We buy for a group of public fire and rescue services. They need a tracked, battery-driven firefighting robot that carries a water monitor into tunnels, warehouses and fuel depots where crews cannot go.

1. Deliver 60 L/s of water at 12 bar, and throw it at least 60 m.
2. Take its water from two of our hoses with 65 mm Machino couplings. With only one hose charged, the other inlet must not leak back.
3. Aim at least 35° to each side and from level to 60° up, and change between jet and fog. The aim must stay put if power fails, and be adjustable by hand.
4. Stand still at full flow on wet concrete (friction 0.45) without being tied down.
5. Drive at 3 km/h or more, and climb and hold on a 25° ramp. Rated drive power is 3 kW.
6. Run at 48 V, to suit our chargers, with 20 minutes of full-power driving per charge.
7. Obey a radio control at 100 m.
8. Travel through a 1.0 m wide opening and fit a 1.6 m deep tail lift. Stay under 1.1 m high with the nozzle fully raised. Clear 130 mm under the hull.
9. Weigh no more than 450 kg.
10. Keep out dust and hose spray to IP65.
11. Have an emergency stop that also holds the robot on a slope. A dead robot must be towable, with 3.2 kN on a single rear towing point.
12. Let a station workshop change a track with hand tools, and lift the monitor off in one piece.
13. We expect to order 150 a year by tender. The works cost should be about €20,000 each. Bidders choose their own processes and suppliers.

**Design reasoning**

**What the jet and the ramp ask for**

1. **The jet is the largest load.** Water at 12 bar leaves at about 49 m/s, so 60 kg/s push back with 2.9 kN. The robot is put at 405 kg, or 3.97 kN. A level jet would need a friction of 2.9 / 3.97 = 0.73, which no layout gives on a wet floor. I can only keep the jet's line low and the weight on board.

2. **The ramp sizes the drives.** At 25° the weight pulls 3.97 × sin 25° = 1.7 kN. Rolling drag and hoses come on top.

**Water over the hull**

3. **The hoses couple straight to the monitor, above the sloping tail.** Inlets in the rear wall would be easier to reach, but would put a 12 bar pipe over the electrics. No water enters the hull.

4. **The tilt axis lies ahead of the riser, 562 mm above the floor.** A tilt joint at the elbow's own height, 727 mm, would raise the sleeve's edge to 1.16 m at 70° of tilt. Here it reaches 1.00 m. The pipe therefore loops down the left side. With a level jet 45° to the side, the overturning moment is 2.05 kN × 0.562 m = 1.15 kN m, against 3.97 kN × 0.335 m = 1.33 kN m to the track's middle. That factor of 1.16 is too thin; the 7 bar limit below raises it to about 2.

5. **The waterway's bends and fork are four A356 sand castings with 7 mm walls, welded to the swivels' machined parts.** At 150 a year, patterns are affordable and dies are not. The pressure stress is 1.2 × 82 / 14 = 7 MPa in the pipes; the fork's crotch sees more, still to be worked out. Each inlet has a hinged check flap, faced with EPDM, that shuts on its coupling.

**Aiming**

6. **The jet's line crosses both axes, so the motors do not fight it.** The tilt motor lifts about 8 kg of nozzle, water and foam tube, at most 0.42 m out: 33 N m against 80 N m rated. A 6.5 N m gearmotor through a 50:1 worm needs only 25% efficiency for the 80 N m.

7. **A single-start worm holds the aim.** A spur gear would be more efficient, but would need a brake on each axis. The worm's 5° lead should hold by friction, and a handwheel sits on its other end.

8. **The pan bearings (61916) stand 50 mm apart.** The jet's moment is 2.9 kN × 0.188 m = 545 N m, so each carries about 11 kN.

9. **The nozzle has a fixed ring gap of about 1310 mm² and a sliding sleeve.** Three vanes straighten the flow. The sleeve's 25 mm stroke changes fog to jet.

**Driving**

10. **Each track has a 1.5 kW motor lying lengthwise on a 25:1 right-angle reducer.** Straight units across the hull lose: motor and brake alone are 208 mm long, and half the inside width is 212 mm.
   - Torque: 4.8 N m × 25 × 0.9 = 108 N m.
   - Pull of both tracks: 2 × 108 / 0.08 = 2.7 kN.
   - Speed: 120 rpm on an 80 mm pitch radius gives 1.0 m/s.
   - Peak: 260 N m, within the reducer's 270.
   - Brakes: 8 N m × 25 hold 200 N m a side, or 5 kN in all.

11. **The sprocket shaft has its own bearings.** At peak torque the track loads the sprocket with 5.9 kN, outboard of both bearings. Two 32008 taper rollers in a flanged steel housing carry it, so the reducer sees only torque.

12. **Five sprung trailing arms a side carry the road wheels.** Fixed rollers are cheaper, but would pass every kerb into batteries and monitor. The arms are 21 mm S355 plate and lift 27 to 36 mm, to a polyurethane buffer.

13. **The idler stands on a caged spring.** A plain screw gives no relief when a stone enters the track; a soft spring would yield under drive. Driving ahead, the tight run passes round the idler, so at rated torque it pulls 2 × (1.35 + 1.5) = 5.7 kN. The cage holds 6.5 kN, so only a stone or the drive's peak torque moves it, by up to 6 mm.

**Hull, supply and cables**

14. **The hull is welded from laser-cut S235:** 8 mm sides, and a 5 mm belly bent from one sheet, 150 mm above the floor. The 3 mm covers sit on foam gaskets squeezed from 6 to 4 mm.

15. **Four 12 V, 52 Ah lead-acid blocks give 48 V.** Lithium would be lighter, but costs more, and lost weight is lost grip. The blocks weigh 58 kg. Twenty minutes at 75 A take 25 Ah.

16. **The stop button cuts the 24 V to contactor and brakes,** so the drives die and the brakes close. A pull knob on the front cover opens both brakes for towing.

17. **Heavy leads pass the bulkheads through grommets.** One cable leaves the deck by a gland, with a slack loop for the pan. The sleeve actuator's cable loops round the tilt axis. Both radio aerials stand outside the metal. The hull's is an 80 mm stub at the front, out of the hoses' way, with its tip 471 mm above the floor: 10° below level, the nozzle passes over it at 562 − 35 − 42 = 485 mm. A 152 mm whip would reach 538 mm and keep the nozzle 8° above level.

**Making**

- Hull, covers, skirts and brackets: laser and press brake. Bends are straight, and long edges are broken by brush.
- Pins, posts, axles, drive housings and wheels: turned from bar or tube.
- Road arms and sprockets: plasma-cut, then machined. The arms' seats are bored in one set-up.
- Swivel housings: milled, turned and finished before welding, since their bearing seats lie about 20 mm from the seam.
- Worm wheels: hobbed bronze. Worms: stainless, hardened on the flanks.
- Cover gaskets: foam on a steel-rule die.
- Bought: tracks, motors, reducers, brakes, shocks, bearings, gearmotors, batteries, controllers, couplings and lamps.

**Assembly and service**

1. Weld the hull with its posts and cross shaft; ream the shaft's sockets; coat.
2. Fit drives, arms, shocks, wheels, sprockets and idler arms.
3. Fit batteries, electrics panel and harness; close the covers.
4. Lay on the tracks with the idlers drawn in 38 mm, set the tension, then fit frames, arm covers and skirts.
5. Build the monitor's base on the bench and bolt its plate to the deck with four M10 screws. Lower the pan link onto it, then add the pan drive, handwheels, control box and nozzle.

**Check against the brief**

- Flow: probably **missed**; throw: to be tested. The gap passes 64 L/s in theory, but the 66 mm bore runs at 17.5 m/s, and each bar lost before the nozzle costs about 2.7 L/s. Only 4 / 2.7 = 1.5 bar may be lost, and flaps, bends and swivels take more: the ring gap must be widened to suit the measured loss, at some cost in throw. The model that follows doesn't have the wider gap yet, which holds up its release.
- Inlets and check flaps: two of 65 mm, but drawn as male halves. A Machino hose delivers through a male half too, so the inlets need female ones, which aren't in the model yet. Tightness to be tested.
- Aim: sideways met, 43° powered to each side. Upward met, 69° powered. Level reached, but at 7 bar at most: the motor lowers the nozzle to 10° below it, still 14 mm clear of the stub aerial.
- Holding aim without power: to be tested under the jet's shaking, since the worm holds by friction; if it creeps, the gearmotors need brakes. Adjusting by hand: each worm has a handwheel, but the effort of turning the dead gearmotor with it is to be measured. A stop 12° below level halts the handwheel before the nozzle meets a track, at 14°, or the front cover, at 20°.
- Standing still on wet concrete: **missed** below about 30 to 32° of elevation. Lower down, the pump must be throttled to 7 bar, even with the robot tethered by its front lugs, since a tether that low stops the sliding but not a sideways tip. At level that leaves 1.7 kN of push against 0.45 × 3.97 = 1.8 kN of grip, and 10° lower the untethered robot slides: the limit must be lowered to suit the weighed mass and the lowest aim. The monitor's pressure gauge therefore has an electrical output, and the controller keeps the nozzle above 35° whenever the water exceeds 7 bar or the signal fails, to be tested with the pump building up. Without power, and after a reset until the first command, nothing holds that limit. The manual therefore forbids lowering the nozzle by hand below 35° while the water exceeds 7 bar, and raising the water above 7 bar while the nozzle is lower than that. Full flow at level would need 2.9 / 0.45 = 6.4 kN, or 660 kg: will the buyer accept it from 35° up only?
- Speed: met, 3.6 km/h. Ramp: met on pull and brakes, 2.7 and 5 kN against 1.7 kN plus drag, but only on a dry surface: 25° needs a friction of 0.47. At 0.45 it lets go at 24°, so the manual bars wet ramps above 20°, where 3.97 × (0.45 × cos 20° − sin 20°) = 0.3 kN of grip is left for the hoses. Power: met, 3 kW.
- Supply: 48 V met. Driving time: doubtful, since at 75 A lead-acid gives only about half its 52 Ah, barely the 25 Ah needed. Unless the maker's 20-minute rating leaves room for cold and age, larger blocks are needed.
- Radio range: to be tested with the short aerial.
- Size: met. Width is 0.87 m over the screw heads with the nozzle ahead, length 1.39 m, height 1.00 m, clearance 147 mm under the drain plug. The skirts outside the tracks hang lower, to 120 mm, and so do the road arms beside the hull, to 66 mm.
- Mass: not shown. The sums use 405 kg, but adding up the pieces gives an estimate nearer 430 kg, too close to 450 kg to pass before it is weighed.
- IP65: to be tested.
- Stop: met, with the brakes' 5 kN against 1.7 kN at 25°. Towing: the eye is met, since at 3.2 kN it sees 3200 / 208 = 15 MPa; the dead drives' drag is to be measured.
- Track change: to be tested. Drawing the idler in frees an estimated 74 mm of track, and its horns need 61. Monitor removal: met, once its one cable is unplugged inside the control box.
- Cost: not costed; an estimate against the €20,000 is needed before the tender. Lead-acid blocks, a laser-cut hull, sand castings, bought tracks and shared swivel parts serve it.
- Jet and fog: to be tested. The sleeve needs an estimated 370 N to break out, and its actuator gives 400 N. That is too little to spare: a stronger one is needed unless the drag proves lower.

design.py (build123d, millimetres) builds the pieces and their assembly, and ends with product, the parts list, where each made piece names the folder of its shop programs. Its other words: bodies: what moves as one, the first standing still; joins: how the copies of a body hold; joints: a tree, each at 0 in the pose drawn; stops: copies that meet at the end of a range; loops: pins that close a linkage; couples: gears, screws, belts and cables; springs: their two ends; cables: drawn only; order: each copy with the way it comes from, and how far; show: about six seconds of the product at work; bends: pressed aside as the other moves; carries: the load of its use; yearly: how many are made in a year; spec: the ratings, loads, sizes and flows of such a product; drives: what moves each axis; tools: tool points with their payload. Part 1 of 6:

FILE: design.py
"""Tracked firefighting robot with a 60 L/s electric monitor. +X is to the rear, -Y to the left."""
from functools import cache
from math import acos, atan, atan2, cos, degrees, dist, hypot, pi, radians, sin, sqrt, tan

from build123d import *


# ---------------------------------------------------------------- hull
HULL_Y = 220  # outer face of a side plate
SIDE_T = 8
INSIDE_Y = HULL_Y - SIDE_T
BELLY_Z, BELLY_T, BELLY_R = 150, 5, 6
FLOOR_Z = BELLY_Z + BELLY_T
NOSE_X, TAIL_X = -590, 630
GLACIS_RUN, GLACIS_RISE = 70, 70
DECK_Z, DECK_X0, DECK_X1 = 402, -35, 352
FRONT_SLOPE, TAIL_SLOPE = 10, 26
COVER_T, COVER_R, COVER_SKIRT, COVER_LIP, COVER_GAP = 3, 3, 32, 24, 1.7
COVER_EDGE = 100
COVER_Y = HULL_Y + 0.5 + COVER_T  # a cover's skirts stand clear of the coated hull
GASKET_T, GASKET_GAP, GASKET_W = 6, 4, 8  # free and squeezed
RIM_DROP = COVER_T + GASKET_GAP  # from the covers' faces to the rim of the hull
COVER_SCREW_DROP, LIP_SCREW_Y, LIP_SCREW_DROP = 18, 135, 16
DECK_SCREWS = (40, 337)  # along each cover, from its upper end
FRONT_SCREWS, TAIL_SCREWS = (130, 380), (208,)
FRONT_SKIRT_END, TAIL_SKIRT_Z = 420, 252
RAIL_T, RAIL_LEG, END_RAIL_W = 5, 30, 16
TUBE_W, TUBE_H, TUBE_T, TUBE_X = 80, 40, 4, (6, 309)
PLATE_X0, PLATE_X1, PLATE_W, PLATE_T, STRIP_T = -20, 330, 240, 8, 10
PLATE_Z = DECK_Z + TUBE_H
PLATE_BOLTS = [(x, y) for x in (2, 298) for y in (-95, 95)]
PLUG_WELD_D, PLUG_WELD_Y = 10, 45
EYE_AT, EYE_R, EYE_HOLE, EYE_LEN, EYE_T = (650, 224), 24, 22, 66, 8
GUARD_AT, GUARD_D, GUARD_T, GUARD_Y = (-692, 240), 32, 3, 180
GUARD_HALF = GUARD_Y + EYE_T + 6
LIGHT_W, LIGHT_H, LIGHT_DEEP, LIGHT_Z, LIGHT_STUD_Y, LIGHT_LEAD_Y = 310, 84, 18, 196, 120, 80
LIGHT_CLIP_PITCH = 110
LAMP_Y, LAMP_Z, LAMP_GLAND_Y = 130, 250, 30
AERIAL_S, AERIAL_Y, AERIAL_LEAN, AERIAL_LEN = 46, -151, 11, 80  # its tip stays under the nozzle
STOP_AT, ISOLATOR_AT, SOCKET_AT, GLAND_AT = (85, 175), (140, 175), (190, 175), (238, 175)
RELEASE_S, RELEASE_Y = 215, 150  # the brakes' hand release, on the front cover
SHEATH_X, SHEATH_Y, SHEATH_T, SHEATH_W, SHEATH_Z = -240, 19, 3, 56, (200, 236, 264)  # the bracket that stops its sheaths: foot, shelf and top
SHEATH_SCREWS = [(-14, 212), (14, 212)]
VENT_D, DECK_VENTS, SIDE_VENT = 40, [(85, 0), (230, 0)], (230, 265)  # under the monitor's plate and behind the skirts
FLOOR_DRAIN, LIMBER = (300, 0), 15

# ---------------------------------------------------------------- battery and electrics
CELL_L, CELL_W, CELL_H, CELL_POST = 223, 135, 177, (85, 35)
BAY_X0, TRAY_T, TRAY_H, MAT_T = -186, 2, 40, 3
PAD_T, PAD_GAP = 6, 4  # foam on top of the batteries and round them, free and squeezed
BAY_X1 = BAY_X0 + 2 * (CELL_L + PAD_GAP)
CELL_Z = FLOOR_Z + TRAY_T + MAT_T
CELL_TOP = CELL_Z + CELL_H
CELLS = [(BAY_X0 + PAD_GAP + (i + 0.5) * CELL_L, s * CELL_W / 2) for s in (-1, 1) for i in (0, 1)]
BULKHEAD_T, BULKHEAD_LIP, CABLE_WAY_Y, CABLE_WAY_Z, CABLE_WAY_D = 5, 32, 176, 255, 50
CLAMP_W, CLAMP_T, CLAMP_SCREW = 60, 10, 22
CLAMP_Z = CELL_TOP + PAD_GAP
PANEL_X0, PANEL_X1, PANEL_W, PANEL_T, PANEL_BOSS = 335, 612, 400, 6, 14
PANEL_Z = FLOOR_Z + PANEL_BOSS + PANEL_T
PANEL_SCREWS = [(x, y) for x in (347, 600) for y in (-186, 186)]
DRIVER_AT, DRIVER_HOLES = [(455, -140), (455, 140)], [(x, y) for x in (-80, 80) for y in (-30, 30)]
CONTACTOR_AT, CONTACTOR_HOLES = (385, -42), [(-34, 0), (34, 0)]
FUSE_LINK, FUSE_H, FUSE_STUDS, POST_H, POST_THREAD = 4, 18, (-32, -62), 5, 11  # both fuses sit on the bank's plus post
TRIM_L, TRIM_Y, TRIM_T, TRIM_DEEP = 166, 121, 2, 10
BRANCH_FUSES_AT, BRANCH_FUSE_HOLES, BRANCH_FUSE_STUDS = (400, 12), [(-34, 0), (34, 0)], [(-18, -8), (18, -8)]
CONVERTER_AT, CONVERTER_HOLES = (478, -42), [(-42, 0), (42, 0)]
RECEIVER_AT, RECEIVER_HOLES = (490, 45), [(0, -28), (0, 28)]
BOARD_AT, BOARD_L, BOARD_W, BOARD_T, BOARD_POST = (568, 0), 120, 76, 1.6, 8
BOARD_HOLES = [(x, y) for x in (-55, 55) for y in (-33, 33)]
CONTROL_PLUGS = {"left brake": (-42, 31), "left controller": (-27, 31), "supply": (-11.5, 31), "contactor": (2, 31), "receiver": (18, 31), "right controller": (35, 31), "right brake": (53, 20),
                 "left lamp": (-53, 12), "right lamp": (53, 6), "light bar": (40, -31), "stop": (53, -8), "release": (-53, -8), "monitor": (20, -30)}
MONITOR_PLUGS = {"supply": (-38, -29), "sleeve": (-20, -30), "pan": (2, -30), "tilt": (28, -30),
                 "service": (53, -20), "button": (53, -6), "pan switch": (53, 7), "tilt switch": (53, 20), "aerial": (38, 30), "pressure": (18, 30)}

# ---------------------------------------------------------------- track and running gear
TRACK_Y, TRACK_W, LINKS = 335, 180, 39
CARCASS, LUG_H, CORD = 16, 20, 10  # CORD: from the running face to the pitch line
RIB_W, RIB_H = 10, 8
HORN_H, HORN_Y0, HORN_Y1, POCKET_L, POCKET_W, POCKET_DEEP = 23, 16, 33, 44, 29, 14
RUN_Z = CARCASS + LUG_H
LUG_FOOT = [(-24, 1), (24, 1), (24, 23), (13, 31), (23, 50), (5, 78), (5, 89), (-23, 89), (-23, 73), (-9, 50), (-24, 27)]
LUG_TOP = [(-19, 4), (19, 4), (19, 19), (5, 29), (16, 48), (1, 69), (-2, 76), (-16, 76), (-15, 68), (-2, 48), (-19, 23)]
SPROCKET_AT, SPROCKET_R, SPROCKET_TEETH, SPROCKET_T, TOOTH_H = (-520, 253), 70, 7, 25, 12
WHEEL_D, FRONT_WHEEL_D, IDLER_D = 104, 144, 172
WHEEL_Y, WHEEL_W, TREAD_W, WAIST_D = 262, 146, 38, 44
WHEEL_X0, WHEEL_PITCH = -192, 186
WHEELS = [(-358, RUN_Z + FRONT_WHEEL_D / 2)] + [(WHEEL_X0 + i * WHEEL_PITCH, RUN_Z + WHEEL_D / 2) for i in range(4)]
ROLLER_AT, IDLER_AT = (205, 343), (554, RUN_Z + IDLER_D / 2)
BEARING_DEEP = 8  # from a wheel's face to its bearing
WHEEL_BEARING = (20, 47, 14)  # 6204
AXLE_TIP = WHEEL_Y + WHEEL_W - BEARING_DEEP
PIVOT_D, BUSH_D, BUSH_L, BUSH_FLANGE_D, BUSH_FLANGE, PIVOT_CORD = 25, 28, 21.5, 35, 1.5, 2  # an O-ring round each flange keeps the grease in
COLLAR_D, COLLAR_T, END_PLAY, CROSS_D = 42, 4, 0.4, 38
PIVOT_JOURNAL, PIVOT_M, PIVOT_NUT, PIVOT_WASHER = PIVOT_D - 0.07, 20, 18, 3  # the journal leaves room for its chrome
SOCKET_REAMED, SOCKET_DEEP = 50, 60  # in each end of the cross shaft
PIN_GROOVE, PIN_GROOVE_Y, PIN_SCREW_L, PIN_SCREW_DOG = (19, 6), 165.5, 12, (5.5, 4)  # a set screw's dog holds each idler pin in its socket
SEAL_GAP = BUSH_FLANGE + END_PLAY / 2
ARM_Y = HULL_Y + COLLAR_T + SEAL_GAP
ARM_LEN, ARM_T, ARM_DROOP, ARM_SWING = 126, 21, (52, 65, 46, 46, 62), (22, 25, 20, 20, 20)  # the second arm's hub stands clear of the front wheel's swing
ARM_HUB_D, ARM_HUB_SEAT_D, ARM_HUB_L, ARM_NIPPLE_Z, ARM_NIPPLE_ANGLE = 44, 42, 66, 30, -60
ARM_STACK = ARM_HUB_L + 2 * SEAL_GAP
ARM_LEVER, ARM_LEVER_ANGLE = 80, 45  # the shock's post
ARM_LOBES = [(0, 0, 28), (ARM_LEN, 0, 22), (ARM_LEVER * cos(radians(ARM_LEVER_ANGLE)), ARM_LEVER * sin(radians(ARM_LEVER_ANGLE)), 18)]
BUMP_D, BUMP_L = 34, 20  # the buffer that an arm meets 3 to 7 mm before its shock is shut
PIVOTS = [(x - ARM_LEN * cos(radians(a)), z + ARM_LEN * sin(radians(a))) for (x, z), a in zip(WHEELS, ARM_DROOP)]
AXLE_SEAT_D, POST_D, POST_SEAT_D, WELD_SEAT_D, SLIP = 24, 22, 20, 16, 0.06
SHOCK_LEN, SHOCK_STROKE, SHOCK_Y, SHOCK_EYE_W, SHOCK_LEAN = 125, 28, 268, 20, (59, 122, 75, 120, 120)
SHOCK_SEAT = 19  # from an eye to the spring
FRONT_SPRING_D, FRONT_SPRING_END_D, FRONT_SPRING_WIRE = 46, 40, 8  # the front shocks' spring
SHOCK_PIN_D, SHOCK_POST_D, SHOCK_EYE_D, BAR_POST_LEN = 18, 28, 28, 16  # pin and post are one piece: 90 and 115 MPa under the front shock's 5 kN
DOUBLER_D, DOUBLER_T = 52, 8  # inside the hull, behind each post
IDLER_PIVOT = PIVOTS[4]
IDLER_REACH = dist(IDLER_PIVOT, IDLER_AT)
IDLER_DROOP = degrees(atan2(IDLER_PIVOT[1] - IDLER_AT[1], IDLER_AT[0] - IDLER_PIVOT[0]))
IDLER_SWING, RECOIL, TAKE_UP, DRAW_IN = 8, 6, 18, 38  # the idler gives way to a stone, is set out as the track wears, and is drawn in to fit it
STOP_COLLAR_D, STOP_COLLAR_L, STOP_POST_Y = 44, 24, 271
IDLER_TUBE_D, IDLER_TUBE_Y, IDLER_NIPPLE_Z = 46, HULL_Y + 2 * COLLAR_T + ARM_STACK + SEAL_GAP, 58
BAR_T, BAR_LEVER, BAR_LEVER_ANGLE, BAR_LEVER_R = 8, 72, 117, 20
IDLER_SHOCK_LEAN, AXLE_HEAD_D = 187, 28
GUIDE_SEAT, GUIDE_D, GUIDE_ROOT_D, ROD_M, ROD_NECK, ROD_EYE_D = 36, 33, 36, 24, (20, 12), 40  # along the idler arm
SPRING_D, SPRING_WIRE, SPRING_COILS, SPRING_LEN, SPRING_FREE = 56, 11, 5, 90, 110
CAGE_M, CAGE_PITCH, CAGE_THREAD, CAGE_NUT = 30, 1.5, 9, (45, 7)  # KM6
TENSION_NUT, LOCK_NUT = 12, 21.5  # their heights: the thin one first, so that a spanner takes each ahead of the idler's discs
DISC_HALF, DISC_W, DISC_TREAD, DISC_HUB_D, DISC_SINK = 61, 38, 26, 62, 3
SKIRT_Y, SKIRT_T = TRACK_Y + TRACK_W / 2 + 3, 3  # outside the track, which rises behind it with the wheels
ARM_COVER_Y = SKIRT_Y + 1
SKIRT_OUTLINE = [(-481, 120), (330, 120), (330, 333), (216, 388), (-627, 296)]
SKIRT_NOSE_R, SKIRT_PEAK_R = 52, 70
SKIRT_SCREWS = [(-440, 209), (-220, 244), (158, 199)]
FRAME_T, STANDOFF_D, STANDOFFS = 8, 22, [(-400, 275), (-70, 285), (125, 322)]
FRAME_Y = SKIRT_Y - FRAME_T
BAR_Y = (WHEEL_Y + WHEEL_W + FRAME_Y - BAR_T) / 2  # midway between the fifth wheel, which rises past it, and the frame
IDLER_TUBE_END = FRAME_Y - COLLAR_T - SEAL_GAP
ARM_COVER_R, ARM_COVER_LEN, ARM_COVER_SCREWS, RIM_W, RIM_T, RIM_START = 61, 250, [(67, -4), (186, -11)], 20, 2, 5

# ---------------------------------------------------------------- track drive
DRIVE_BEARING = (40, 68, 19)  # 32008 taper rollers, face to face
DRIVE_CUP_W, DRIVE_RACE_D, DRIVE_RIB_D, DRIVE_RIB_W = 14.5, (56.5, 63.6), (46, 54.6), 2.5  # its outer ring, the two ends of that raceway, and the inner ring's ribs
DRIVE_SEAL = (40, 55, 8)
HOUSING_D, HOUSING_FLANGE_D, HOUSING_FLANGE_T, HOUSING_SPIGOT_D, HOUSING_L, HOUSING_PCD = 80, 112, 12, 76, 100, 96
DRIVE_BEARING_Z = (6, 68)  # outward from the hull's side
DRIVE_CLIP = (71, 2.65, 2.5)  # DIN 472: groove, its width, ring
DRIVE_SPACER_D, DRIVE_SPACER_L, DRIVE_PLAY = (61, 67.8), 3, 0.03  # the spacer behind the clip sets the bearings' end play
DRIVE_CLIP_Z = DRIVE_BEARING_Z[0] - DRIVE_SPACER_L - DRIVE_PLAY - DRIVE_CLIP[2]
SPROCKET_Z = TRACK_Y - SPROCKET_T / 2 - HULL_Y
SPROCKET_BORE, INPUT_D, INPUT_Z0, INPUT_Z1 = 35, 35, -72, -6
SPROCKET_SEAT_D, SPROCKET_HUB_D, SPROCKET_HUB_L = 56, 66, 62
DRIVE_KEY = (10, 8, 56, 5)  # DIN 6885: width, height, length, depth in the shaft
REDUCER_RATIO, REDUCER_D, REDUCER_AXIS, REDUCER_FACE, REDUCER_SPIGOT = 25, 90, -117, 82, 6
MOTOR_SQUARE, MOTOR_L, MOTOR_HOLES, BRAKE_L, BRAKE_PCD = 110, 165, 46, 43, 90
BRAKE_LEVER, BRAKE_LEVER_Z, BRAKE_SWITCH = 80, 14, (-55, 30)
BRAKE_BORE, BRAKE_HUB_Z, BRAKE_HUB_L, BRAKE_KEY = 14, 1, 20, (5, 5, 16, 3)  # the brake's hub slides onto the motor's tail, over a DIN 6885 key

# ---------------------------------------------------------------- monitor
PAN_X, PAN_POSE, TILT_POSE = 230, -4, 45
FOOT_Z, FOOT_T, FOOT_R, FOOT_BOLT_R, FOOT_BOLT_ANGLE, FOOT_REAR_R = PLATE_Z + PLATE_T, 12, 56, 92, 135, 72
FOOT_BOSS_D, FOOT_BOSS_H = 26, 8
INLET_Z, RISER_D, RISER_TOP, TRUNK_D, CAST_WALL = 512, 100, 564, 92, 7
FORK_X, FORK_ANGLE, BRANCH_LEN, BRANCH_D, CROTCH_R = 162, 30, 92, 88, 5
ROOT_FACE, WELD_BEVEL = 2.5, 30  # each girth weld's groove
BEVEL_LEN = round((CAST_WALL - ROOT_FACE) * tan(radians(WELD_BEVEL)), 1)
SUMP_PAD_W, SUMP_PAD_H = 26, 8  # for the inlet's drain
SUMP_SEAT_R, SUMP_SEAT_H = 54.5, 26  # its plug seals on a milled flat, 2 under the cast skin
WATER_D, NIPPLE_D, NIPPLE_LEN, NIPPLE_THREAD = 66, 76, 30, 14  # M76 x 2
FLAP_T, FLAP_D, FLAP_PLATE_T, FLAP_WASHER, COUPLING_BORE, LEDGE_D = 3, 62, 4, (44, 2), 52, 68  # the seat's land is 4.2 wide: 3.5 MPa on the rubber at 12 bar
FLAP_PIN, KNUCKLE, FLAP_SWING = (4, 60), (7, 26.4), 75.5  # open, the plate's rim lies against the branch
GASKET_SEAT = NIPPLE_THREAD + 0.8 * FLAP_T  # depth of a socket, with its rubber squeezed by a fifth
PAN_RANGE, TILT_RANGE = (-45, 45), (-12, 70)
SWIVEL_BEARING = (80, 110, 16)  # 61916
GEAR_D, GEAR_H, GEAR_NECK, GEAR_PAD, GEAR_HOLES = 130, 65, 11, 58, (24, 21)
GEAR_HALF = GEAR_D / 2
SWIVEL_Z = (0, 40)  # the two bearings, from the tilt housing's open face
SKIRTS = (10, 0)  # the pan housing reaches so much further, and its first bearing with it: the jet's 545 N m then put 11 kN on each
RING_T, RING_BORE, RING_PCD, RING_SCREW_ANGLES = 6, 93, 120, (65, 105, 165)
RING_TURNS = (0, 25)  # the gap between its screws lies over the inlet's trunk, and under the outlet
WINDOW_R, WINDOW_HALF, DOG_R, DOG_T = 53.5, 62, 53, 6  # a dog on each spigot ends its travel in a window of the ring
SPIGOT_SHOULDER_D, CLIP_GROOVE = 86, (76.5, 2.65)
CLIP_T, CLIP_BACK, CLIP_LUG, CLIP_LUG_W, CLIP_GAP = 2.5, 7.4, 8.6, 6, 9.3  # DIN 471, 80 x 2.5: its lugs sweep 93.7
LINER_D, LINER_BORE, LINER_Z, LINER_L, RELIEF_D, RELIEF_Z, WEEP_D = 79.7, 74, 64, 9, 99, 60, 3
SEAL_Z, SEAL_CORD, SEAL_GROOVE, NECK_BORE = 67, 3.5, (85.7, 4.6), 80.5  # squeezed 14%, or 20% where the weld draws the neck in by 0.4
SPIGOT_NOSE = LINER_Z + LINER_L
MODULE, WHEEL_TEETH, WORM_D, WORM_Z, WORM_FACE, BACKLASH = 2, 50, 22, 28, 14, 0.3
LEAD_ANGLE = degrees(atan(MODULE / sqrt(WORM_D**2 - MODULE**2)))
WORM_LEAD = pi * MODULE / cos(radians(LEAD_ANGLE))
WHEEL_PITCH_D = WHEEL_TEETH * MODULE / cos(radians(LEAD_ANGLE))
WORM_X = round((WHEEL_PITCH_D + WORM_D) / 2, 1)
THROAT_R, THROAT_HALF = 12.5, 5  # the wheel's teeth wrap the worm: its hob's pitch radius, and how far to each side they bear
THROAT_D, WHEEL_OUT_D, THROAT_SLOPE, WORM_ROOT_D = 105.4, 106.4, (1.5, 3.5), 16.2
WORM_BEARING, WORM_BEARING_Z, WORM_HALF = (12, 32, 10), 45, 17  # 7201 B, face to face
WORM_TAIL, WORM_END, WORM_PIN_Z, WORM_TIP_D, TANG = 63, 106, 92, 12, (4, 8)
WORM_SEAL, PLUG_CORD, PLUG_GROOVE, PLUG_LAND, WORM_LEAD_IN = (12, 20, 5), 2, (28.8, 2.7), 3, 0.8  # a lip seal on the shaft, and an O-ring in each end of the bore
ADJUSTER_M, ADJUSTER_L, ADJUSTER_ROOM, ADJUSTER_NUT, ADJUSTER_SLOT = 24, 21, 1, 4, (3, 1.5)  # M24 x 1 sets the worm's bearings
SWIVEL_KEY, WHEEL_PLAY = (8, 5, 22, 3), 0.08  # two keys
GEARHEAD_L, GEARMOTOR_L, CAP_H, CAP_T, GUARD_SHEET = 60, 150, 54, 5, 2
PAN_Z = 595  # where the pan housing's skirt begins
PIPE_D, RISER_R, LOOP_SWING = 96, 56, 20
TILT_X, TILT_Z, TILT_Y, WORM_RISE = -180, 562, -65, 9  # in the pan link's frame; TILT_Y: open face of the tilt housing
OUTLET_R, OUTLET_D = 46, 80
TILT_WHEEL_Z, TILT_WHEEL_D, PAN_WHEEL_D, STEADY_AT = 286, 160, 120, 190  # along the worm, from its middle
STEADY_T, STEADY_FOOT, STEADY_SCREWS = 3, 22, [(-13, 14), (-31, 14)]
TILT_SPOKE, PAN_SPOKE, CRANK_L = -22, 35, 95
GAUGE_S, GAUGE_LEAN, GAUGE_TIP, DRAIN_ANGLE, DRAIN_LEAN = 58, 8, 24, 48, 56
BOSS_D, GAUGE_BOSS_H, DRAIN_BOSS_H, BOSS_SINK = 25, 30, 7, 9
HANDLE_AT, HANDLE_Y, GRIP_D, GRIP_LEN, GRIP_RIBS, POST_T = (-62, 815), -12, 30, 100, 5, 10
BOX_X, BOX_Y, BOX_Z, BOX_W, BOX_H, BOX_DEEP, BOX_LID, BOX_PLATE_T = -114, -22, 780, 190, 122, 78, 14, 4
BOX_HOLES = [(x, y) for x in (-78, 78) for y in (-45, 45)]
BARREL_Z0 = OUTLET_R + NIPPLE_LEN  # along the jet, from the tilt axis
BARREL_Z1, HEAD_D, NOZZLE_BORE, EAR_T = 284, 96, 62, 5
SLEEVE_Z0, SLEEVE_STROKE, SLEEVE_STEPS = 305, 25, [(118, 16), (132, 36), (148, 56)]
SLEEVE_LEN = sum(length for _, length in SLEEVE_STEPS)
FLARE = 19  # the sleeve's 90 degree mouth
HEAD_Z1 = SLEEVE_Z0 + SLEEVE_LEN - FLARE
HEAD_BORE, HEAD_SEAT_D, PILOT_D, PILOT_LEN, HEAD_THREAD, HEAD_RELIEF = 60, 88, 72, 15, 11, 4
SPIDER_T, SPIDER_HUB_D, VANE_T, VANE_R = 20, 28, 5, 4.5
SLIDER, SLIDER_Z, HEAD_PLAY, SLEEVE_GROOVE_D = (92.9, 95.9, 5.6), (334, 385), 0.6, 91.6  # the sleeve runs on two guide rings, and its O-ring is squeezed 12%
BAFFLE_D, BAFFLE_GAP, BAFFLE_CONE, STEM_D, STEM_THREAD, STEM_TIP = 80, 5, 60, 18, 12, 17
ACTUATOR_R, ACTUATOR_ANGLE, EAR_PCD = 76, 75, 107


# ================================================================ sketches and features that many pieces use
LOW = (Align.CENTER, Align.CENTER, Align.MIN)
HIGH = (Align.CENTER, Align.CENTER, Align.MAX)
PITCH = {3: 0.5, 4: 0.7, 5: 0.8, 6: 1, 8: 1.25, 10: 1.5, 12: 1.75, 20: 2.5, 24: 3}
CLEAR = {3: 3.4, 4: 4.5, 5: 5.5, 6: 6.6, 8: 9, 10: 11}
SEAT_FIT = 0.02  # a wheel bearing's seat is so much under its outer ring (N7)
COUNTERSINK = 18  # for ISO 10642 M8
EDGE_BREAK = 0.3  # on pieces that a hand meets and that are too long for the tumbler
G14 = (13.16, 1.337)  # G1/4: major diameter and pitch


def polar(at, r, angle):
    return at[0] + r * cos(radians(angle)), at[1] + r * sin(radians(angle))


def section(outside, bore=(), start=0, edge=0.5):
    """Half section of a round piece about Z. Steps run up from start as (diameter, length) or (from, to, length); square outer corners are chamfered by edge."""
    def line(steps):
        z, points = start, []
        for *d, length in steps:
            points += [(d[0] / 2, z), (d[-1] / 2, z + length)]
            z += length
        return points

    out = line(outside)
    ring = out + (line(bore)[::-1] or [(0, out[-1][1]), (0, start)])
    ring = [Vector(r, 0, z) for k, (r, z) in enumerate(ring) if dist((r, z), ring[k - 1]) > 1e-6]
    points = []
    for a, b, c in zip(ring[-1:] + ring, ring, ring[1:] + ring[:1]):
        u, v = b - a, c - b
        turn = u.normalized().X * v.normalized().Z - u.normalized().Z * v.normalized().X
        if turn > 0.95 and b.X > 0 and edge and min(u.length, v.length) > 2.2 * edge:
            points += [b - u.normalized() * edge, b + v.normalized() * edge]
        elif abs(turn) > 1e-9:
            points.append(b)
    return Face(Wire.make_polygon(points))


def tapped(d, depth, pitch=None):
    """A blind tapped hole, down from the current locations: the thread, then the drill's run-out and point."""
    pitch = pitch or PITCH[d]
    core = round(d - pitch, 1)
    Cylinder(d / 2, depth, align=HIGH, mode=Mode.SUBTRACT)
    Cylinder(core / 2, depth + 3 * pitch, align=HIGH, mode=Mode.SUBTRACT)
    with Locations((0, 0, -depth - 3 * pitch)):
        Cone(0, core / 2, 0.3 * core, align=HIGH, mode=Mode.SUBTRACT)


def holes(d, places):
    """Round holes in the sketch."""
    with Locations(*places):
        Circle(d / 2, mode=Mode.SUBTRACT)


def tangents(circles):
    """Outer tangents of circles (x, y, r), taken anticlockwise: the direction of each one's outward normal, in degrees."""
    return [degrees(atan2(b[1] - a[1], b[0] - a[0]) - acos((a[2] - b[2]) / dist(a[:2], b[:2]))) for a, b in zip(circles, circles[1:] + circles[:1])]


def wrapped(circles, grow=0):
    """The face inside a band that is laid round the circles."""
    normals, edges = tangents(circles), []
    for k, (a, b) in enumerate(zip(circles, circles[1:] + circles[:1])):
        before, after = normals[k - 1], normals[k - 1] + (normals[k] - normals[k - 1]) % 360
        edges.append(Edge.make_three_point_arc(*(polar(a, a[2] + grow, t) for t in (before, (before + after) / 2, after))))
        edges.append(Edge.make_line(polar(a, a[2] + grow, after), polar(b, b[2] + grow, after)))
    return Face(Wire(edges))


def folded(points, t, r):
    """Section of a sheet of thickness t, bent at inside radius r; one face follows the points, and the metal lies to their left."""
    points = [Vector(*p) for p in points]
    ways = [(b - a).normalized() for a, b in zip(points, points[1:])]
    lefts = [Vector(-w.Y, w.X) for w in ways]
    inner = [points[0] + lefts[0] * t, *(p + (a + b) * (t / (1 + a.dot(b))) for p, a, b in zip(points[1:], lefts, lefts[1:])), points[-1] + lefts[-1] * t]
    face = Face(Wire.make_polygon(points + inner[::-1]))
    for a, b, *corners in zip(ways, ways[1:], points[1:], inner[1:]):
        for corner, radius in zip(corners, (r + t, r) if a.cross(b).Z > 0 else (r, r + t)):
            face = face.fillet_2d(radius, near(face.vertices(), corner))
    return face


def brushed(blank, t, shortest=0):
    """A piece of sheet of thickness t, with the cut edges of its outline broken, from this length up."""
    with BuildPart() as piece:
        add(blank)
        skins = [face for face in piece.faces() if 2 * face.area > 1.1 * t * sum(edge.length for edge in face.edges())]  # wider than a cut face
        rims = [edge for face in skins for edge in face.outer_wire().edges() if edge.length > shortest]
        chamfer([edge for edge in piece.edges() if sum(edge.is_same(rim) for rim in rims) == 1], EDGE_BREAK)
    return piece.part


def near(shapes, *places):
    """Of these vertices, the nearest to each place."""
    return [shapes.sort_by_distance(Vector(*p))[0] for p in places]


def keyseat(key, d, z, way=1):
    """A closed keyseat on the +X or -X side of a shaft of diameter d, with its middle at z."""
    width, _, length, depth = key
    with BuildSketch(Plane((way * (d / 2 - depth), 0, z), (0, 0, 1), (way, 0, 0)), mode=Mode.PRIVATE) as seat:
        SlotOverall(length, width)
    extrude(seat.sketch, depth + 1, mode=Mode.SUBTRACT)


def sector(inner, outer, half):
    """Part of a ring, half degrees to each side of +X."""
    with BuildSketch(mode=Mode.PRIVATE) as piece:
        Circle(outer)
        Circle(inner, mode=Mode.SUBTRACT)
        Polygon((0, 0), *(polar((0, 0), 2 * outer, a) for a in (-half, 0, half)), align=None, mode=Mode.INTERSECT)
    return piece.sketch


def keyway_top(key, d):
    """From the axis to the floor of the keyway in a hub."""
    return d / 2 + key[1] - key[3] + 0.3


# ================================================================ standard parts
HEX = {3: 5.5, 6: 10, 8: 13, 10: 16, 12: 18, 20: 30, 24: 36}  # across flats
KEY = {3: 2.5, 4: 3, 5: 4, 6: 5, 8: 6, 10: 8}  # hexagon keys


def shank(d, length):
    tip = min(0.12 * d, 0.6)
    revolve(section([(d - 2 * tip, d, tip), (d, length - tip)], start=-length, edge=0), axis=Axis.Z)


def hexagon(across, z, height, mode=Mode.ADD):
    with BuildSketch(Plane.XY.offset(z), mode=Mode.PRIVATE) as outline:
        RegularPolygon(across / 2, 6, major_radius=False)
    extrude(outline.sketch, height, mode=mode)


@cache
def cap_screw(d, length):
    """ISO 4762"""
    head = {3: 5.5, 4: 7, 5: 8.5, 6: 10, 8: 13, 10: 16}[d]
    with BuildPart() as screw:
        shank(d, length)
        revolve(section([(head, 0.9 * d), (head, head - 0.18 * d, 0.1 * d)], edge=0), axis=Axis.Z)
        hexagon(KEY[d], 0.45 * d, d, Mode.SUBTRACT)
    return screw.part


@cache
def button_screw(d, length):
    """ISO 7380"""
    head, high, key = {4: (7.6, 2.2, 2.5), 5: (9.5, 2.75, 3), 8: (14, 4.4, 5)}[d]
    with BuildPart() as screw:
        shank(d, length)
        with BuildSketch(Plane.XZ):
            with BuildLine():
                Polyline((0.2 * head, high), (0, high), (0, 0), (head / 2, 0), (head / 2, 0.15 * high))
                RadiusArc((head / 2, 0.15 * high), (0.2 * head, high), -0.6 * head)
            make_face()
        revolve(axis=Axis.Z)
        hexagon(key, 0.4 * high, high, Mode.SUBTRACT)
    return screw.part


@cache
def countersunk_screw(d, length):
    """ISO 10642"""
    with BuildPart() as screw:
        shank(d, length)
        Cone(d / 2, 1.12 * d, 0.62 * d, align=HIGH)
        hexagon(KEY[d] - 1 - (d > 8), -0.44 * d, d, Mode.SUBTRACT)
    return screw.part


@cache
def hex_bolt(d, length):
    """ISO 4017"""
    with BuildPart() as bolt:
        shank(d, length)
        hexagon(HEX[d], 0, {8: 5.3, 10: 6.4}[d])
    return bolt.part


@cache
def nut(d, high):
    """ISO 4032, ISO 4035"""
    with BuildPart() as piece:
        hexagon(HEX[d], 0, high)
        Hole(d / 2)
    return piece.part


@cache
def lock_nut(d):
    """ISO 7040"""
    high = {6: 5.2, 8: 6.8, 10: 8.4, 12: 10.8}[d]
    with BuildPart() as piece:
        hexagon(HEX[d], 0, high)
        with Locations((0, 0, high)):
            Cone(0.47 * HEX[d], 0.4 * HEX[d], 0.3 * d, align=LOW)
        Hole(d / 2)
    return piece.part


@cache
def set_screw(d, length):
    """ISO 4026"""
    with BuildPart() as screw:
        shank(d, length)
        hexagon(d / 2, -0.75 * d, d, Mode.SUBTRACT)
    return screw.part


@cache
def ring(bore, outside, width, edge=0):
    """A washer, spacer or seal."""
    with BuildPart() as piece:
        revolve(section([(outside, width)], [(bore, width)], edge=edge), axis=Axis.Z)
    return piece.part


def bearing_ring(size, outer):
    bore, outside, width = size
    split = bore + 0.32 * (outside - bore)
    return ring(split + 0.1, outside, width, 0.3) if outer else ring(bore, split, width, 0.3)


@cache
def o_ring(bore, cord):
    with BuildPart() as seal:
        Torus((bore + cord) / 2, cord / 2)
    return seal.part


@cache
def parallel_key(key):
    """DIN 6885 A, lying along Z with its underside on x = 0."""
    with BuildPart() as piece:
        with BuildSketch(Plane((0, 0, 0), (0, 0, 1), (1, 0, 0))):
            SlotOverall(key[2], key[0])
        extrude(amount=key[1])
    return piece.part


def drive_bearing_outer():
    """The cup, with its back on z = 0."""
    with BuildPart() as cup:
        revolve(section([(DRIVE_BEARING[1], DRIVE_CUP_W)], [(*DRIVE_RACE_D, DRIVE_CUP_W)]), axis=Axis.Z)
    return cup.part


def drive_bearing_inner():
    bore, _, width = DRIVE_BEARING
    small, large = (d - 0.06 for d in DRIVE_RACE_D)
    rollers = (small + (large - small) * DRIVE_RIB_W / DRIVE_CUP_W, large, DRIVE_CUP_W - DRIVE_RIB_W)
    with BuildPart() as cone:
        revolve(section([(DRIVE_RIB_D[0], DRIVE_RIB_W), rollers, (DRIVE_RIB_D[1], width - DRIVE_CUP_W)], [(bore, width)]), axis=Axis.Z)
    return cone.part


def make_drive_clip():
    """DIN 472, 68 x 2.5, in its groove."""
    outer, back, lug = DRIVE_CLIP[0] / 2, 6.1, 7.8
    with BuildPart() as clip:
        with BuildSketch():
            Circle(outer)
            with Locations((0, -0.2 * back)):
                Circle(outer - 0.8 * back, mode=Mode.SUBTRACT)
            with Locations((0, -outer)):
                Rectangle(24, lug, align=(Align.CENTER, Align.MIN))
            Circle(outer, mode=Mode.INTERSECT)
            Rectangle(11, 2 * outer, align=(Align.CENTER, Align.MAX), mode=Mode.SUBTRACT)
            holes(3, [(s * 8.5, 5.3 - outer) for s in (-1, 1)])
        extrude(amount=DRIVE_CLIP[2])
    return clip.part


def swivel_bearing_outer():
    """Its seals lie 0.6 under the faces of its rings."""
    bore, outside, width = SWIVEL_BEARING
    with BuildPart() as piece:
        revolve(section([(outside, width)], [(101, 0.6), (bore + 9.7, width - 1.2), (101, 0.6)], edge=0.3), axis=Axis.Z)
    return piece.part


def make_bush():
    """Flanged wrapped bush; its flange stands on z = 0."""
    with BuildPart() as bush:
        with Locations((0, 0, BUSH_FLANGE - BUSH_L)):
            Cylinder(BUSH_D / 2, BUSH_L, align=LOW)
        chamfer(bush.edges().filter_by(GeomType.CIRCLE).sort_by(Axis.Z)[0], 0.6, 0.6 * tan(radians(20)), reference=bush.faces().filter_by(GeomType.CYLINDER)[0])
        Cylinder(BUSH_FLANGE_D / 2, BUSH_FLANGE, align=LOW)
        Cylinder(PIVOT_D / 2, 3 * BUSH_L, mode=Mode.SUBTRACT)
        fillet(bush.edges().filter_by(GeomType.CIRCLE).group_by(Axis.Z)[-1].sort_by(SortBy.RADIUS)[0], 0.9 * BUSH_FLANGE)
        with Locations((0, -BUSH_FLANGE_D / 2, 0)):
            Box(0.1 + 0.008 * BUSH_D, BUSH_FLANGE_D, 3 * BUSH_L, mode=Mode.SUBTRACT)  # the joint
    return bush.part


@cache
def gland(d, cable):
    """Cable gland with a metric thread."""
    with BuildPart() as piece:
        shank(d, 8)
        hexagon(d + 3, 0, 3.5)
        revolve(section([(d - 1, 2), (d + 4.5, 12), (d + 4.5, d, 5)], start=3.5), axis=Axis.Z)
        Hole(cable / 2 + 0.2)
    return piece.part


# ================================================================ hull
def under_cover(front, s, drop):
    """x and z of a place s along the front or tail cover and drop under its face."""
    way, slope, x = (-1, FRONT_SLOPE, DECK_X0) if front else (1, TAIL_SLOPE, DECK_X1)
    return x + way * (s * cos(radians(slope)) - drop * sin(radians(slope))), DECK_Z - s * sin(radians(slope)) - drop * cos(radians(slope))


def rim_z(x):
    """Height of the hull's rim."""
    slope, run = (FRONT_SLOPE, DECK_X0 - x) if x < 0 else (TAIL_SLOPE, x - DECK_X1)
    return DECK_Z - run * tan(radians(slope)) - RIM_DROP / cos(radians(slope))


FRONT_LEN = (DECK_X0 - NOSE_X + COVER_T) / cos(radians(FRONT_SLOPE))
TAIL_LEN = (TAIL_X + COVER_T - DECK_X1) / cos(radians(TAIL_SLOPE))
DECK_LEN = DECK_X1 - DECK_X0
CREASES = [(DECK_X0 + RIM_DROP * tan(radians(FRONT_SLOPE / 2)), DECK_Z - RIM_DROP), (DECK_X1 - RIM_DROP * tan(radians(TAIL_SLOPE / 2)), DECK_Z - RIM_DROP)]
BELLY_LINE = [(NOSE_X, rim_z(NOSE_X)), (NOSE_X, BELLY_Z + GLACIS_RISE), (NOSE_X + GLACIS_RUN, BELLY_Z), (TAIL_X, BELLY_Z), (TAIL_X, rim_z(TAIL_X))]
COVER_SCREWS = [(DECK_X0 + DECK_SCREWS[1], DECK_Z - COVER_SCREW_DROP)] + [under_cover(False, s, COVER_SCREW_DROP) for s in TAIL_SCREWS]
COVER_BOLTS = [(DECK_X0 + DECK_SCREWS[0], DECK_Z - COVER_SCREW_DROP)] + [under_cover(True, s, COVER_SCREW_DROP) for s in FRONT_SCREWS]  # behind the track, for a spanner from above
FRONT_WALL_S = (DECK_X0 - NOSE_X - BELLY_T) * cos(radians(FRONT_SLOPE)) + (DECK_Z - rim_z(NOSE_X)) * sin(radians(FRONT_SLOPE))  # along a cover to its end wall's inner edge
TAIL_WALL_S = (TAIL_X - BELLY_T - DECK_X1) * cos(radians(TAIL_SLOPE)) + (DECK_Z - rim_z(TAIL_X)) * sin(radians(TAIL_SLOPE))
LIP_SCREW_Z = [under_cover(front, length, 0)[1] - LIP_SCREW_DROP for front, length in ((True, FRONT_LEN), (False, TAIL_LEN))]
ARM_POSTS = [polar(p, ARM_LEVER, ARM_LEVER_ANGLE - a) for p, a in zip(PIVOTS, ARM_DROOP)]
SHOCK_ANCHORS = [polar(p, SHOCK_LEN, a) for p, a in zip(ARM_POSTS, SHOCK_LEAN)]
BUMP_POSTS = [polar(polar(p, ARM_LEVER, ARM_LEVER_ANGLE - a + swing), ARM_LOBES[2][2] + BUMP_D / 2, tangents(ARM_LOBES)[2] - a + swing) for p, a, swing in zip(PIVOTS, ARM_DROOP, ARM_SWING)]
STOP_POST = polar(polar(IDLER_PIVOT, IDLER_REACH, IDLER_SWING - IDLER_DROOP), (STOP_COLLAR_D + POST_D) / 2, 90 + IDLER_SWING - IDLER_DROOP)
HOUSING_SCREWS = [polar((0, 0), HOUSING_PCD / 2, 45 + 90 * k) for k in range(4)]
WELD_HOLE, POST_HOLE = WELD_SEAT_D + 0.3, POST_SEAT_D + 0.3


def side_plate_blank():
    with BuildPart() as plate:
        with BuildSketch() as outline:
            Polygon(*BELLY_LINE, *CREASES[::-1], align=None)
            fillet(near(outline.vertices(), *BELLY_LINE[1:4]), BELLY_R + BELLY_T)
            holes(HOUSING_SPIGOT_D + 0.3, [SPROCKET_AT])
            holes(CLEAR[8], [(SPROCKET_AT[0] + x, SPROCKET_AT[1] + z) for x, z in HOUSING_SCREWS])
            holes(WELD_HOLE, BUMP_POSTS + STANDOFFS + [ROLLER_AT, STOP_POST])
            holes(POST_HOLE, SHOCK_ANCHORS)
            holes(PIVOT_M + 0.3, PIVOTS[:4])
            holes(CROSS_D + 0.3, [IDLER_PIVOT])
            holes(VENT_D + 0.3, [SIDE_VENT])
            holes(8, COVER_SCREWS + COVER_BOLTS)  # M8
        extrude(amount=SIDE_T)
    return plate.part


def make_side_plate():
    return brushed(side_plate_blank(), SIDE_T)


def make_doubler():
    """Welded round its rim, and to the post's stub; it spreads the shock's moment over the side plate."""
    return ring(POST_HOLE, DOUBLER_D, DOUBLER_T)

def make_belly():
    """Front wall, glacis, floor and rear wall in one sheet."""
    with BuildPart() as belly:
        extrude(Plane.XZ * folded(BELLY_LINE, BELLY_T, BELLY_R), INSIDE_Y, both=True)
        for x, z, studs in ((NOSE_X, LIP_SCREW_Z[0], [(y, LAMP_Z, CLEAR[8]) for y in (-LAMP_Y, LAMP_Y)] + [(y, LAMP_Z, 12) for y in (-LAMP_GLAND_Y, LAMP_GLAND_Y)]),
                            (TAIL_X - BELLY_T, LIP_SCREW_Z[1], [(y, LIGHT_Z + 14, CLEAR[6]) for y in (-LIGHT_STUD_Y, LIGHT_STUD_Y)] + [(LIGHT_LEAD_Y, LIGHT_Z + 14, 8)])):
            with BuildSketch(Plane.YZ.offset(x)):
                with Locations((-LIP_SCREW_Y, z), (LIP_SCREW_Y, z)):
                    Circle(2.5)  # M5
                for y, height, d in studs:
                    with Locations((y, height)):
                        Circle(d / 2)
            extrude(amount=BELLY_T, mode=Mode.SUBTRACT)
        with Locations((*FLOOR_DRAIN, FLOOR_Z)):
            Hole(G14[0] / 2, BELLY_T)
    return belly.part


def rail(slope):
    """The strip under the seam between the deck and a sloping cover."""
    with BuildPart() as strip:
        extrude(Plane.XZ * folded([polar((0, 0), RAIL_LEG, -slope), (0, 0), (-RAIL_LEG, 0)], RAIL_T, BELLY_R), INSIDE_Y, both=True)
    return strip.part


def make_front_rail():
    return rail(FRONT_SLOPE)


def make_tail_rail():
    return rail(TAIL_SLOPE)


def make_end_rail():
    """Behind an end wall's top, as a land for the gasket."""
    with BuildPart() as strip:
        Box(END_RAIL_W, 2 * INSIDE_Y, RAIL_T, align=(Align.MAX, Align.CENTER, Align.MAX))
    return strip.part


def make_bulkhead():
    """Stands at the end of the battery bay; its lip carries the clamp bar, and water runs past its snipped corners to the drain."""
    high = CLAMP_Z - FLOOR_Z
    with BuildPart() as wall:
        extrude(Plane.XZ * folded([(BULKHEAD_LIP, high), (0, high), (0, 0)], BULKHEAD_T, BELLY_R), INSIDE_Y, both=True)
        with BuildSketch(Plane.YZ):
            with Locations((-CABLE_WAY_Y, CABLE_WAY_Z - FLOOR_Z), (CABLE_WAY_Y, CABLE_WAY_Z - FLOOR_Z)):
                Circle(CABLE_WAY_D / 2)
            with Locations((-INSIDE_Y, 0), (INSIDE_Y, 0)):
                RegularPolygon(LIMBER, 4)
            with Locations(*[(y, z - FLOOR_Z) for y, z in SHEATH_SCREWS]):
                Circle(3)  # M6
        extrude(amount=BULKHEAD_T, mode=Mode.SUBTRACT)
        with Locations((CLAMP_SCREW, 0, high)):
            Hole(CLEAR[8] / 2, BULKHEAD_T)
    return wall.part


def make_edge_trim():
    """On the edge of the rear bulkhead's lip, which lies at x = 0 with its top on z = 0."""
    with BuildPart() as trim:
        with BuildSketch(Plane.XZ):
            with Locations(((TRIM_T - TRIM_DEEP) / 2, -BULKHEAD_T / 2)):
                RectangleRounded(TRIM_DEEP + TRIM_T, BULKHEAD_T + 2 * TRIM_T, 0.9 * TRIM_T)
            Rectangle(TRIM_DEEP, BULKHEAD_T, align=(Align.MAX, Align.MAX), mode=Mode.SUBTRACT)
        extrude(amount=TRIM_L / 2, both=True)
    return trim.part


def make_sheath_bracket():
    """Screwed to the front bulkhead; the release cables' sheaths bear on it, in line with the brakes' levers."""
    wall, (foot, shelf, top) = BAY_X0 - BULKHEAD_T, SHEATH_Z
    with BuildPart() as bracket:
        extrude(Plane.XZ * folded([(wall, foot), (wall, shelf), (SHEATH_X, shelf), (SHEATH_X, top)], SHEATH_T, SHEATH_T), SHEATH_W / 2, both=True)
        with Locations(*[Plane((wall, y, z), z_dir=(1, 0, 0)) for y, z in SHEATH_SCREWS]):
            Hole(CLEAR[6] / 2, SHEATH_T)
        with Locations(*[Plane((SHEATH_X, y, SPROCKET_AT[1]), z_dir=(1, 0, 0)) for y in (-SHEATH_Y, SHEATH_Y)]):
            Hole(3, SHEATH_T)  # M6
    return bracket.part


def make_sheath_stop():
    with BuildPart() as stop:
        shank(6, 7)
        hexagon(HEX[6], 0, 4)
        revolve(section([(8, 6)], [(5.2, 6)], 4), axis=Axis.Z)
        Hole(1.1)
    return stop.part


def make_battery_tray():
    half = CELL_W + PAD_GAP + TRAY_T
    with BuildPart() as tray:
        extrude(Plane.YZ * folded([(-half, TRAY_H), (-half, 0), (half, 0), (half, TRAY_H)], TRAY_T, TRAY_T), (BAY_X1 - BAY_X0) / 2 - 10, both=True)
    return tray.part


def make_battery_mat():
    with BuildPart() as mat:
        Box(BAY_X1 - BAY_X0 - 20, 2 * CELL_W - 6, MAT_T, align=LOW)
    return mat.part


def make_clamp_bar():
    span = BAY_X1 - BAY_X0 + 2 * CLAMP_SCREW
    with BuildPart() as bar:
        with BuildSketch():
            RectangleRounded(span + 28, CLAMP_W, 6)
            holes(CLEAR[8], [(-span / 2, 0), (span / 2, 0)])
        extrude(amount=CLAMP_T)
    return bar.part


def make_clamp_pad():
    """Takes up the batteries' difference in height."""
    with BuildPart() as pad:
        Box(BAY_X1 - BAY_X0 - 20, CLAMP_W - 4, PAD_T, align=HIGH)
    return pad.part


def make_side_pad():
    """Takes up their difference in length and width."""
    with BuildPart() as pad:
        Box(2 * CELL_W - 30, TRAY_H - 12, PAD_T, align=LOW)
    return pad.part


def make_grommet():
    with BuildPart() as piece:
        revolve(section([(CABLE_WAY_D + 6, 3), (CABLE_WAY_D, BULKHEAD_T), (CABLE_WAY_D + 6, 3)], [(CABLE_WAY_D - 8, BULKHEAD_T + 6)], -3, 1), axis=Axis.Z)
    return piece.part


def make_cable_bush():
    """At its free size: the hole squeezes its shank by a sixth."""
    with BuildPart() as piece:
        revolve(section([(8.6, 4), (14, 2)], [(5, 6)], -4, 0.4), axis=Axis.Z)
    return piece.part


def cover(length, skirt, screws, lip_slope=None):
    """A cover along X with its face on z = 0, a skirt of this outline down each side, and perhaps a lip at its far end."""
    out, bend = COVER_Y, COVER_R + COVER_T
    flat_end = length - (bend * tan(radians(45 - lip_slope / 2)) if lip_slope else COVER_GAP)
    with BuildPart() as sheet:
        extrude(Plane.YZ.offset(COVER_GAP) * folded([(out, -COVER_SKIRT), (out, 0), (-out, 0), (-out, -COVER_SKIRT)], COVER_T, COVER_R), flat_end - COVER_GAP, dir=(1, 0, 0))
        with BuildSketch(Plane.XZ):
            with Locations((length / 2, -bend)):
                Rectangle(length, COVER_SKIRT, align=(Align.CENTER, Align.MAX))
            Polygon(*skirt, align=None, mode=Mode.SUBTRACT)
            with Locations(*[(s, -COVER_SCREW_DROP) for s in screws]):
                Circle(CLEAR[8] / 2)
        extrude(amount=out, both=True, mode=Mode.SUBTRACT)
        if lip_slope:
            lip = [polar((length, 0), COVER_LIP, lip_slope - 90), (length, 0), (length - 20, 0)]
            extrude(Plane.XZ * folded(lip, COVER_T, COVER_R), out - bend - COVER_T, both=True)
            x, z = polar((length, 0), LIP_SCREW_DROP, lip_slope - 90)
            with Locations(*[Plane((x, y, z), z_dir=(cos(radians(lip_slope)), 0, sin(radians(lip_slope)))) for y in (-LIP_SCREW_Y, LIP_SCREW_Y)]):
                Hole(CLEAR[5] / 2, COVER_T + 1)
    return sheet.part


def mitre(slope, drop):
    """How far a skirt's end stands back at this drop, so that its seam stays open."""
    return COVER_GAP + drop * tan(radians(slope / 2))


def deck_blank():
    top, low = -COVER_R - COVER_T, -COVER_SKIRT
    skirt = [(mitre(FRONT_SLOPE, -low), low), (DECK_LEN - mitre(TAIL_SLOPE, -low), low), (DECK_LEN - COVER_GAP, top), (COVER_GAP, top)]
    with BuildPart() as deck:
        add(cover(DECK_LEN, skirt, DECK_SCREWS))
        for (x, y), d in ((STOP_AT, 22.3), (ISOLATOR_AT, 22.3), (SOCKET_AT, 22.3), (GLAND_AT, 16.3), *((at, VENT_D + 0.3) for at in DECK_VENTS)):
            with Locations((x - DECK_X0, y)):
                Hole(d / 2, COVER_T)
    return deck.part


def make_deck():
    return brushed(deck_blank(), COVER_T, COVER_EDGE)


def front_cover_blank():
    top, low = -COVER_R - COVER_T, -COVER_SKIRT
    skirt = [(mitre(FRONT_SLOPE, -low), low), (FRONT_SKIRT_END, low), (FRONT_SKIRT_END + 20, top), (COVER_GAP, top)]
    with BuildPart() as sheet:
        add(cover(FRONT_LEN, skirt, FRONT_SCREWS, FRONT_SLOPE))
        with Locations((AERIAL_S, -AERIAL_Y)):
            Hole(4.2, COVER_T)
        with Locations((RELEASE_S, -RELEASE_Y)):
            Hole(22.3 / 2, COVER_T)
    return sheet.part


def make_front_cover():
    return brushed(front_cover_blank(), COVER_T, COVER_EDGE)


def tail_cover_blank():
    top, low = -COVER_R - COVER_T, -COVER_SKIRT
    end = lambda drop: (DECK_Z - TAIL_SKIRT_Z + drop * cos(radians(TAIL_SLOPE))) / sin(radians(TAIL_SLOPE))  # the skirt clears the tow eye
    skirt = [(mitre(TAIL_SLOPE, -low), low), (end(low), low), (end(top), top), (COVER_GAP, top)]
    return cover(TAIL_LEN, skirt, TAIL_SCREWS, TAIL_SLOPE)


def make_tail_cover():
    return brushed(tail_cover_blank(), COVER_T, COVER_EDGE)


def gasket(start, end):
    """A foam frame under a cover."""
    half = COVER_Y - COVER_T - COVER_R
    with BuildPart() as frame:
        with BuildSketch():
            with Locations(((start + end) / 2, 0)):
                Rectangle(end - start, 2 * half)
                Rectangle(end - start - 2 * GASKET_W, 2 * (half - GASKET_W), mode=Mode.SUBTRACT)
        extrude(amount=GASKET_T)
    return frame.part


def make_deck_gasket():
    return gasket(2, DECK_LEN - 2)


def make_front_gasket():
    return gasket(2, FRONT_WALL_S - 2)


def make_tail_gasket():
    return gasket(2, TAIL_WALL_S - 2)


def deck_tube(x):
    with BuildPart() as tube:
        with BuildSketch(Plane.XZ):
            RectangleRounded(TUBE_W, TUBE_H, TUBE_T)
            Rectangle(TUBE_W - 2 * TUBE_T, TUBE_H - 2 * TUBE_T, mode=Mode.SUBTRACT)
        extrude(amount=HULL_Y, both=True)
        chamfer([edge for end in tube.faces().filter_by(Axis.Y) for edge in end.edges()], EDGE_BREAK)
        with Locations(*[(bx - x, y, TUBE_H / 2) for bx, y in PLATE_BOLTS if abs(bx - x) < TUBE_W / 2]):
            Hole(CLEAR[10] / 2, TUBE_T)
        with Locations(*[(bx - x, y, TUBE_H / 2) for bx, _ in PLATE_BOLTS[::2] if abs(bx - x) < TUBE_W / 2 for y in (-PLUG_WELD_Y, PLUG_WELD_Y)]):
            Hole(PLUG_WELD_D / 2, TUBE_T)
    return tube.part


def make_front_tube():
    return deck_tube(TUBE_X[0])


def make_rear_tube():
    return deck_tube(TUBE_X[1])


def make_nut_strip():
    """Plug-welded under a tube's roof; takes the plate's bolts."""
    with BuildPart() as strip:
        with BuildSketch():
            RectangleRounded(30, PLATE_W - 20, 3)
            holes(10, [(0, y) for _, y in PLATE_BOLTS[:2]])  # M10
        extrude(amount=-STRIP_T)
    return strip.part


FOOT_BOLTS = [polar((0, 0), FOOT_BOLT_R, a) for a in (FOOT_BOLT_ANGLE, -FOOT_BOLT_ANGLE)]


def monitor_plate_blank():
    with BuildPart() as plate:
        with BuildSketch():
            with Locations(((PLATE_X0 + PLATE_X1) / 2, 0)):
                RectangleRounded(PLATE_X1 - PLATE_X0, PLATE_W, 4)
            holes(CLEAR[10], PLATE_BOLTS + [(PAN_X + x, y) for x, y in FOOT_BOLTS])
        extrude(amount=PLATE_T)
        with Locations(Plane((PAN_X + FOOT_REAR_R, 0, 0), z_dir=(0, 0, -1))):
            CounterSinkHole(CLEAR[8] / 2, COUNTERSINK / 2, counter_sink_angle=90)
    return plate.part


def make_monitor_plate():
    return brushed(monitor_plate_blank(), PLATE_T)


def make_tow_eye():
    with BuildPart() as eye:
        with BuildSketch():
            Circle(EYE_R)
            Rectangle(EYE_LEN, 2 * EYE_R, align=(Align.MAX, Align.CENTER))
            Circle(EYE_HOLE / 2, mode=Mode.SUBTRACT)
        extrude(amount=EYE_T)
    return eye.part


def make_guard_lug():
    """Carries the guard tube and a towing hole."""
    reach = NOSE_X - GUARD_AT[0]
    with BuildPart() as lug:
        with BuildSketch():
            Circle(GUARD_D / 2 + 8)
            Polygon((0, -GUARD_D / 2 - 8), (reach, -14), (reach, 36), (0, GUARD_D / 2 + 8), align=None)
            holes(GUARD_D + 0.4, [(0, 0)])
            holes(EYE_HOLE, [(reach / 2, 6)])
        extrude(amount=EYE_T)
    return lug.part


def make_guard_tube():
    with BuildPart() as tube:
        with BuildSketch():
            Circle(GUARD_D / 2)
            Circle(GUARD_D / 2 - GUARD_T, mode=Mode.SUBTRACT)
        extrude(amount=GUARD_HALF, both=True)
        chamfer(tube.edges().filter_by(GeomType.CIRCLE), EDGE_BREAK)
    return tube.part


def make_tube_cap():
    with BuildPart() as cap:
        revolve(section([(GUARD_D - 2 * GUARD_T + 0.06, 12), (GUARD_D, 4)], [(20, 12), (0, 4)], -12, 1), axis=Axis.Z)
    return cap.part


# ================================================================ electrics in the hull
def spread(at, offsets):
    return [(at[0] + x, at[1] + y) for x, y in offsets]


UNIT_SCREWS = [p for at in DRIVER_AT for p in spread(at, DRIVER_HOLES)] + spread(CONTACTOR_AT, CONTACTOR_HOLES) + spread(BRANCH_FUSES_AT, BRANCH_FUSE_HOLES) + spread(CONVERTER_AT, CONVERTER_HOLES) + spread(RECEIVER_AT, RECEIVER_HOLES)
BOARD_SCREWS = spread(BOARD_AT, [(y, x) for x, y in BOARD_HOLES])
UNIT_FOOT = 4


def make_panel():
    with BuildPart() as panel:
        with BuildSketch():
            with Locations(((PANEL_X0 + PANEL_X1) / 2, 0)):
                RectangleRounded(PANEL_X1 - PANEL_X0, PANEL_W, 6)
            holes(CLEAR[6], PANEL_SCREWS)
            holes(4, UNIT_SCREWS)  # M4
            holes(3, BOARD_SCREWS)  # M3
        extrude(amount=PANEL_T)
    return panel.part


def make_panel_boss():
    with BuildPart() as boss:
        revolve(section([(20, PANEL_BOSS)], [(6, PANEL_BOSS)]), axis=Axis.Z)  # M6
    return boss.part


def board(screws):
    with BuildPart() as card:
        with BuildSketch():
            Rectangle(BOARD_L, BOARD_W)
            holes(3.2, screws)
        extrude(amount=BOARD_T)
    return card.part


def make_control_board():
    return board(BOARD_HOLES)


def make_board_post():
    """Hexagon standoff M3, male and female."""
    with BuildPart() as post:
        shank(3, 6)
        hexagon(HEX[3], 0, BOARD_POST)
        with Locations((0, 0, BOARD_POST)):
            Hole(1.5, 6)
    return post.part


def make_battery():
    with BuildPart() as block:
        with BuildSketch():
            RectangleRounded(CELL_L, CELL_W, 6)
        extrude(amount=CELL_H)
        with Locations(*[(x, CELL_POST[1], CELL_H) for x in (-CELL_POST[0], CELL_POST[0])]):
            Cylinder(9, POST_H, align=LOW)
            with Locations((0, 0, POST_H)):
                Hole(3, POST_THREAD)  # M6
    return block.part


def footed(screws, foot, body, high, studs=()):
    """A cased unit on a foot plate, with its terminal studs on top."""
    with BuildPart() as unit:
        with BuildSketch():
            RectangleRounded(*foot, 4)
            holes(CLEAR[4], screws)
        extrude(amount=UNIT_FOOT)
        with BuildSketch():
            RectangleRounded(*body, min(body) / 8)
        extrude(amount=high)
        for x, y in studs:
            with Locations((x, y, high)):
                Cylinder(4, 8, align=LOW)
    return unit.part


DRIVER_H, CONTACTOR_H, BRANCH_FUSE_H, CONVERTER_H, RECEIVER_H = 50, 64, 26, 32, 20
DRIVER_STUDS = [(-58, -30), (-58, 0), (-58, 30), (-30, -30), (-30, 30)]


def make_motor_controller():
    return footed(DRIVER_HOLES, (174, 84), (146, 84), DRIVER_H, DRIVER_STUDS)


def make_contactor():
    return footed(CONTACTOR_HOLES, (82, 40), (54, 54), CONTACTOR_H, [(0, -14), (0, 14)])


def make_fuse():
    """Bolted onto the battery's post by its insulated link, so that no cable lies ahead of it."""
    with BuildPart() as block:
        with BuildSketch():
            with Locations((FUSE_STUDS[1] / 2, 0)):
                SlotCenterToCenter(-FUSE_STUDS[1], 22)
            holes(CLEAR[6], [(0, 0)])
        extrude(amount=FUSE_LINK)
        with Locations(*[(x, 0) for x in FUSE_STUDS]):
            Box(26, 26, FUSE_H, align=LOW)
            Cylinder(4, FUSE_H + 8, align=LOW)
    return block.part
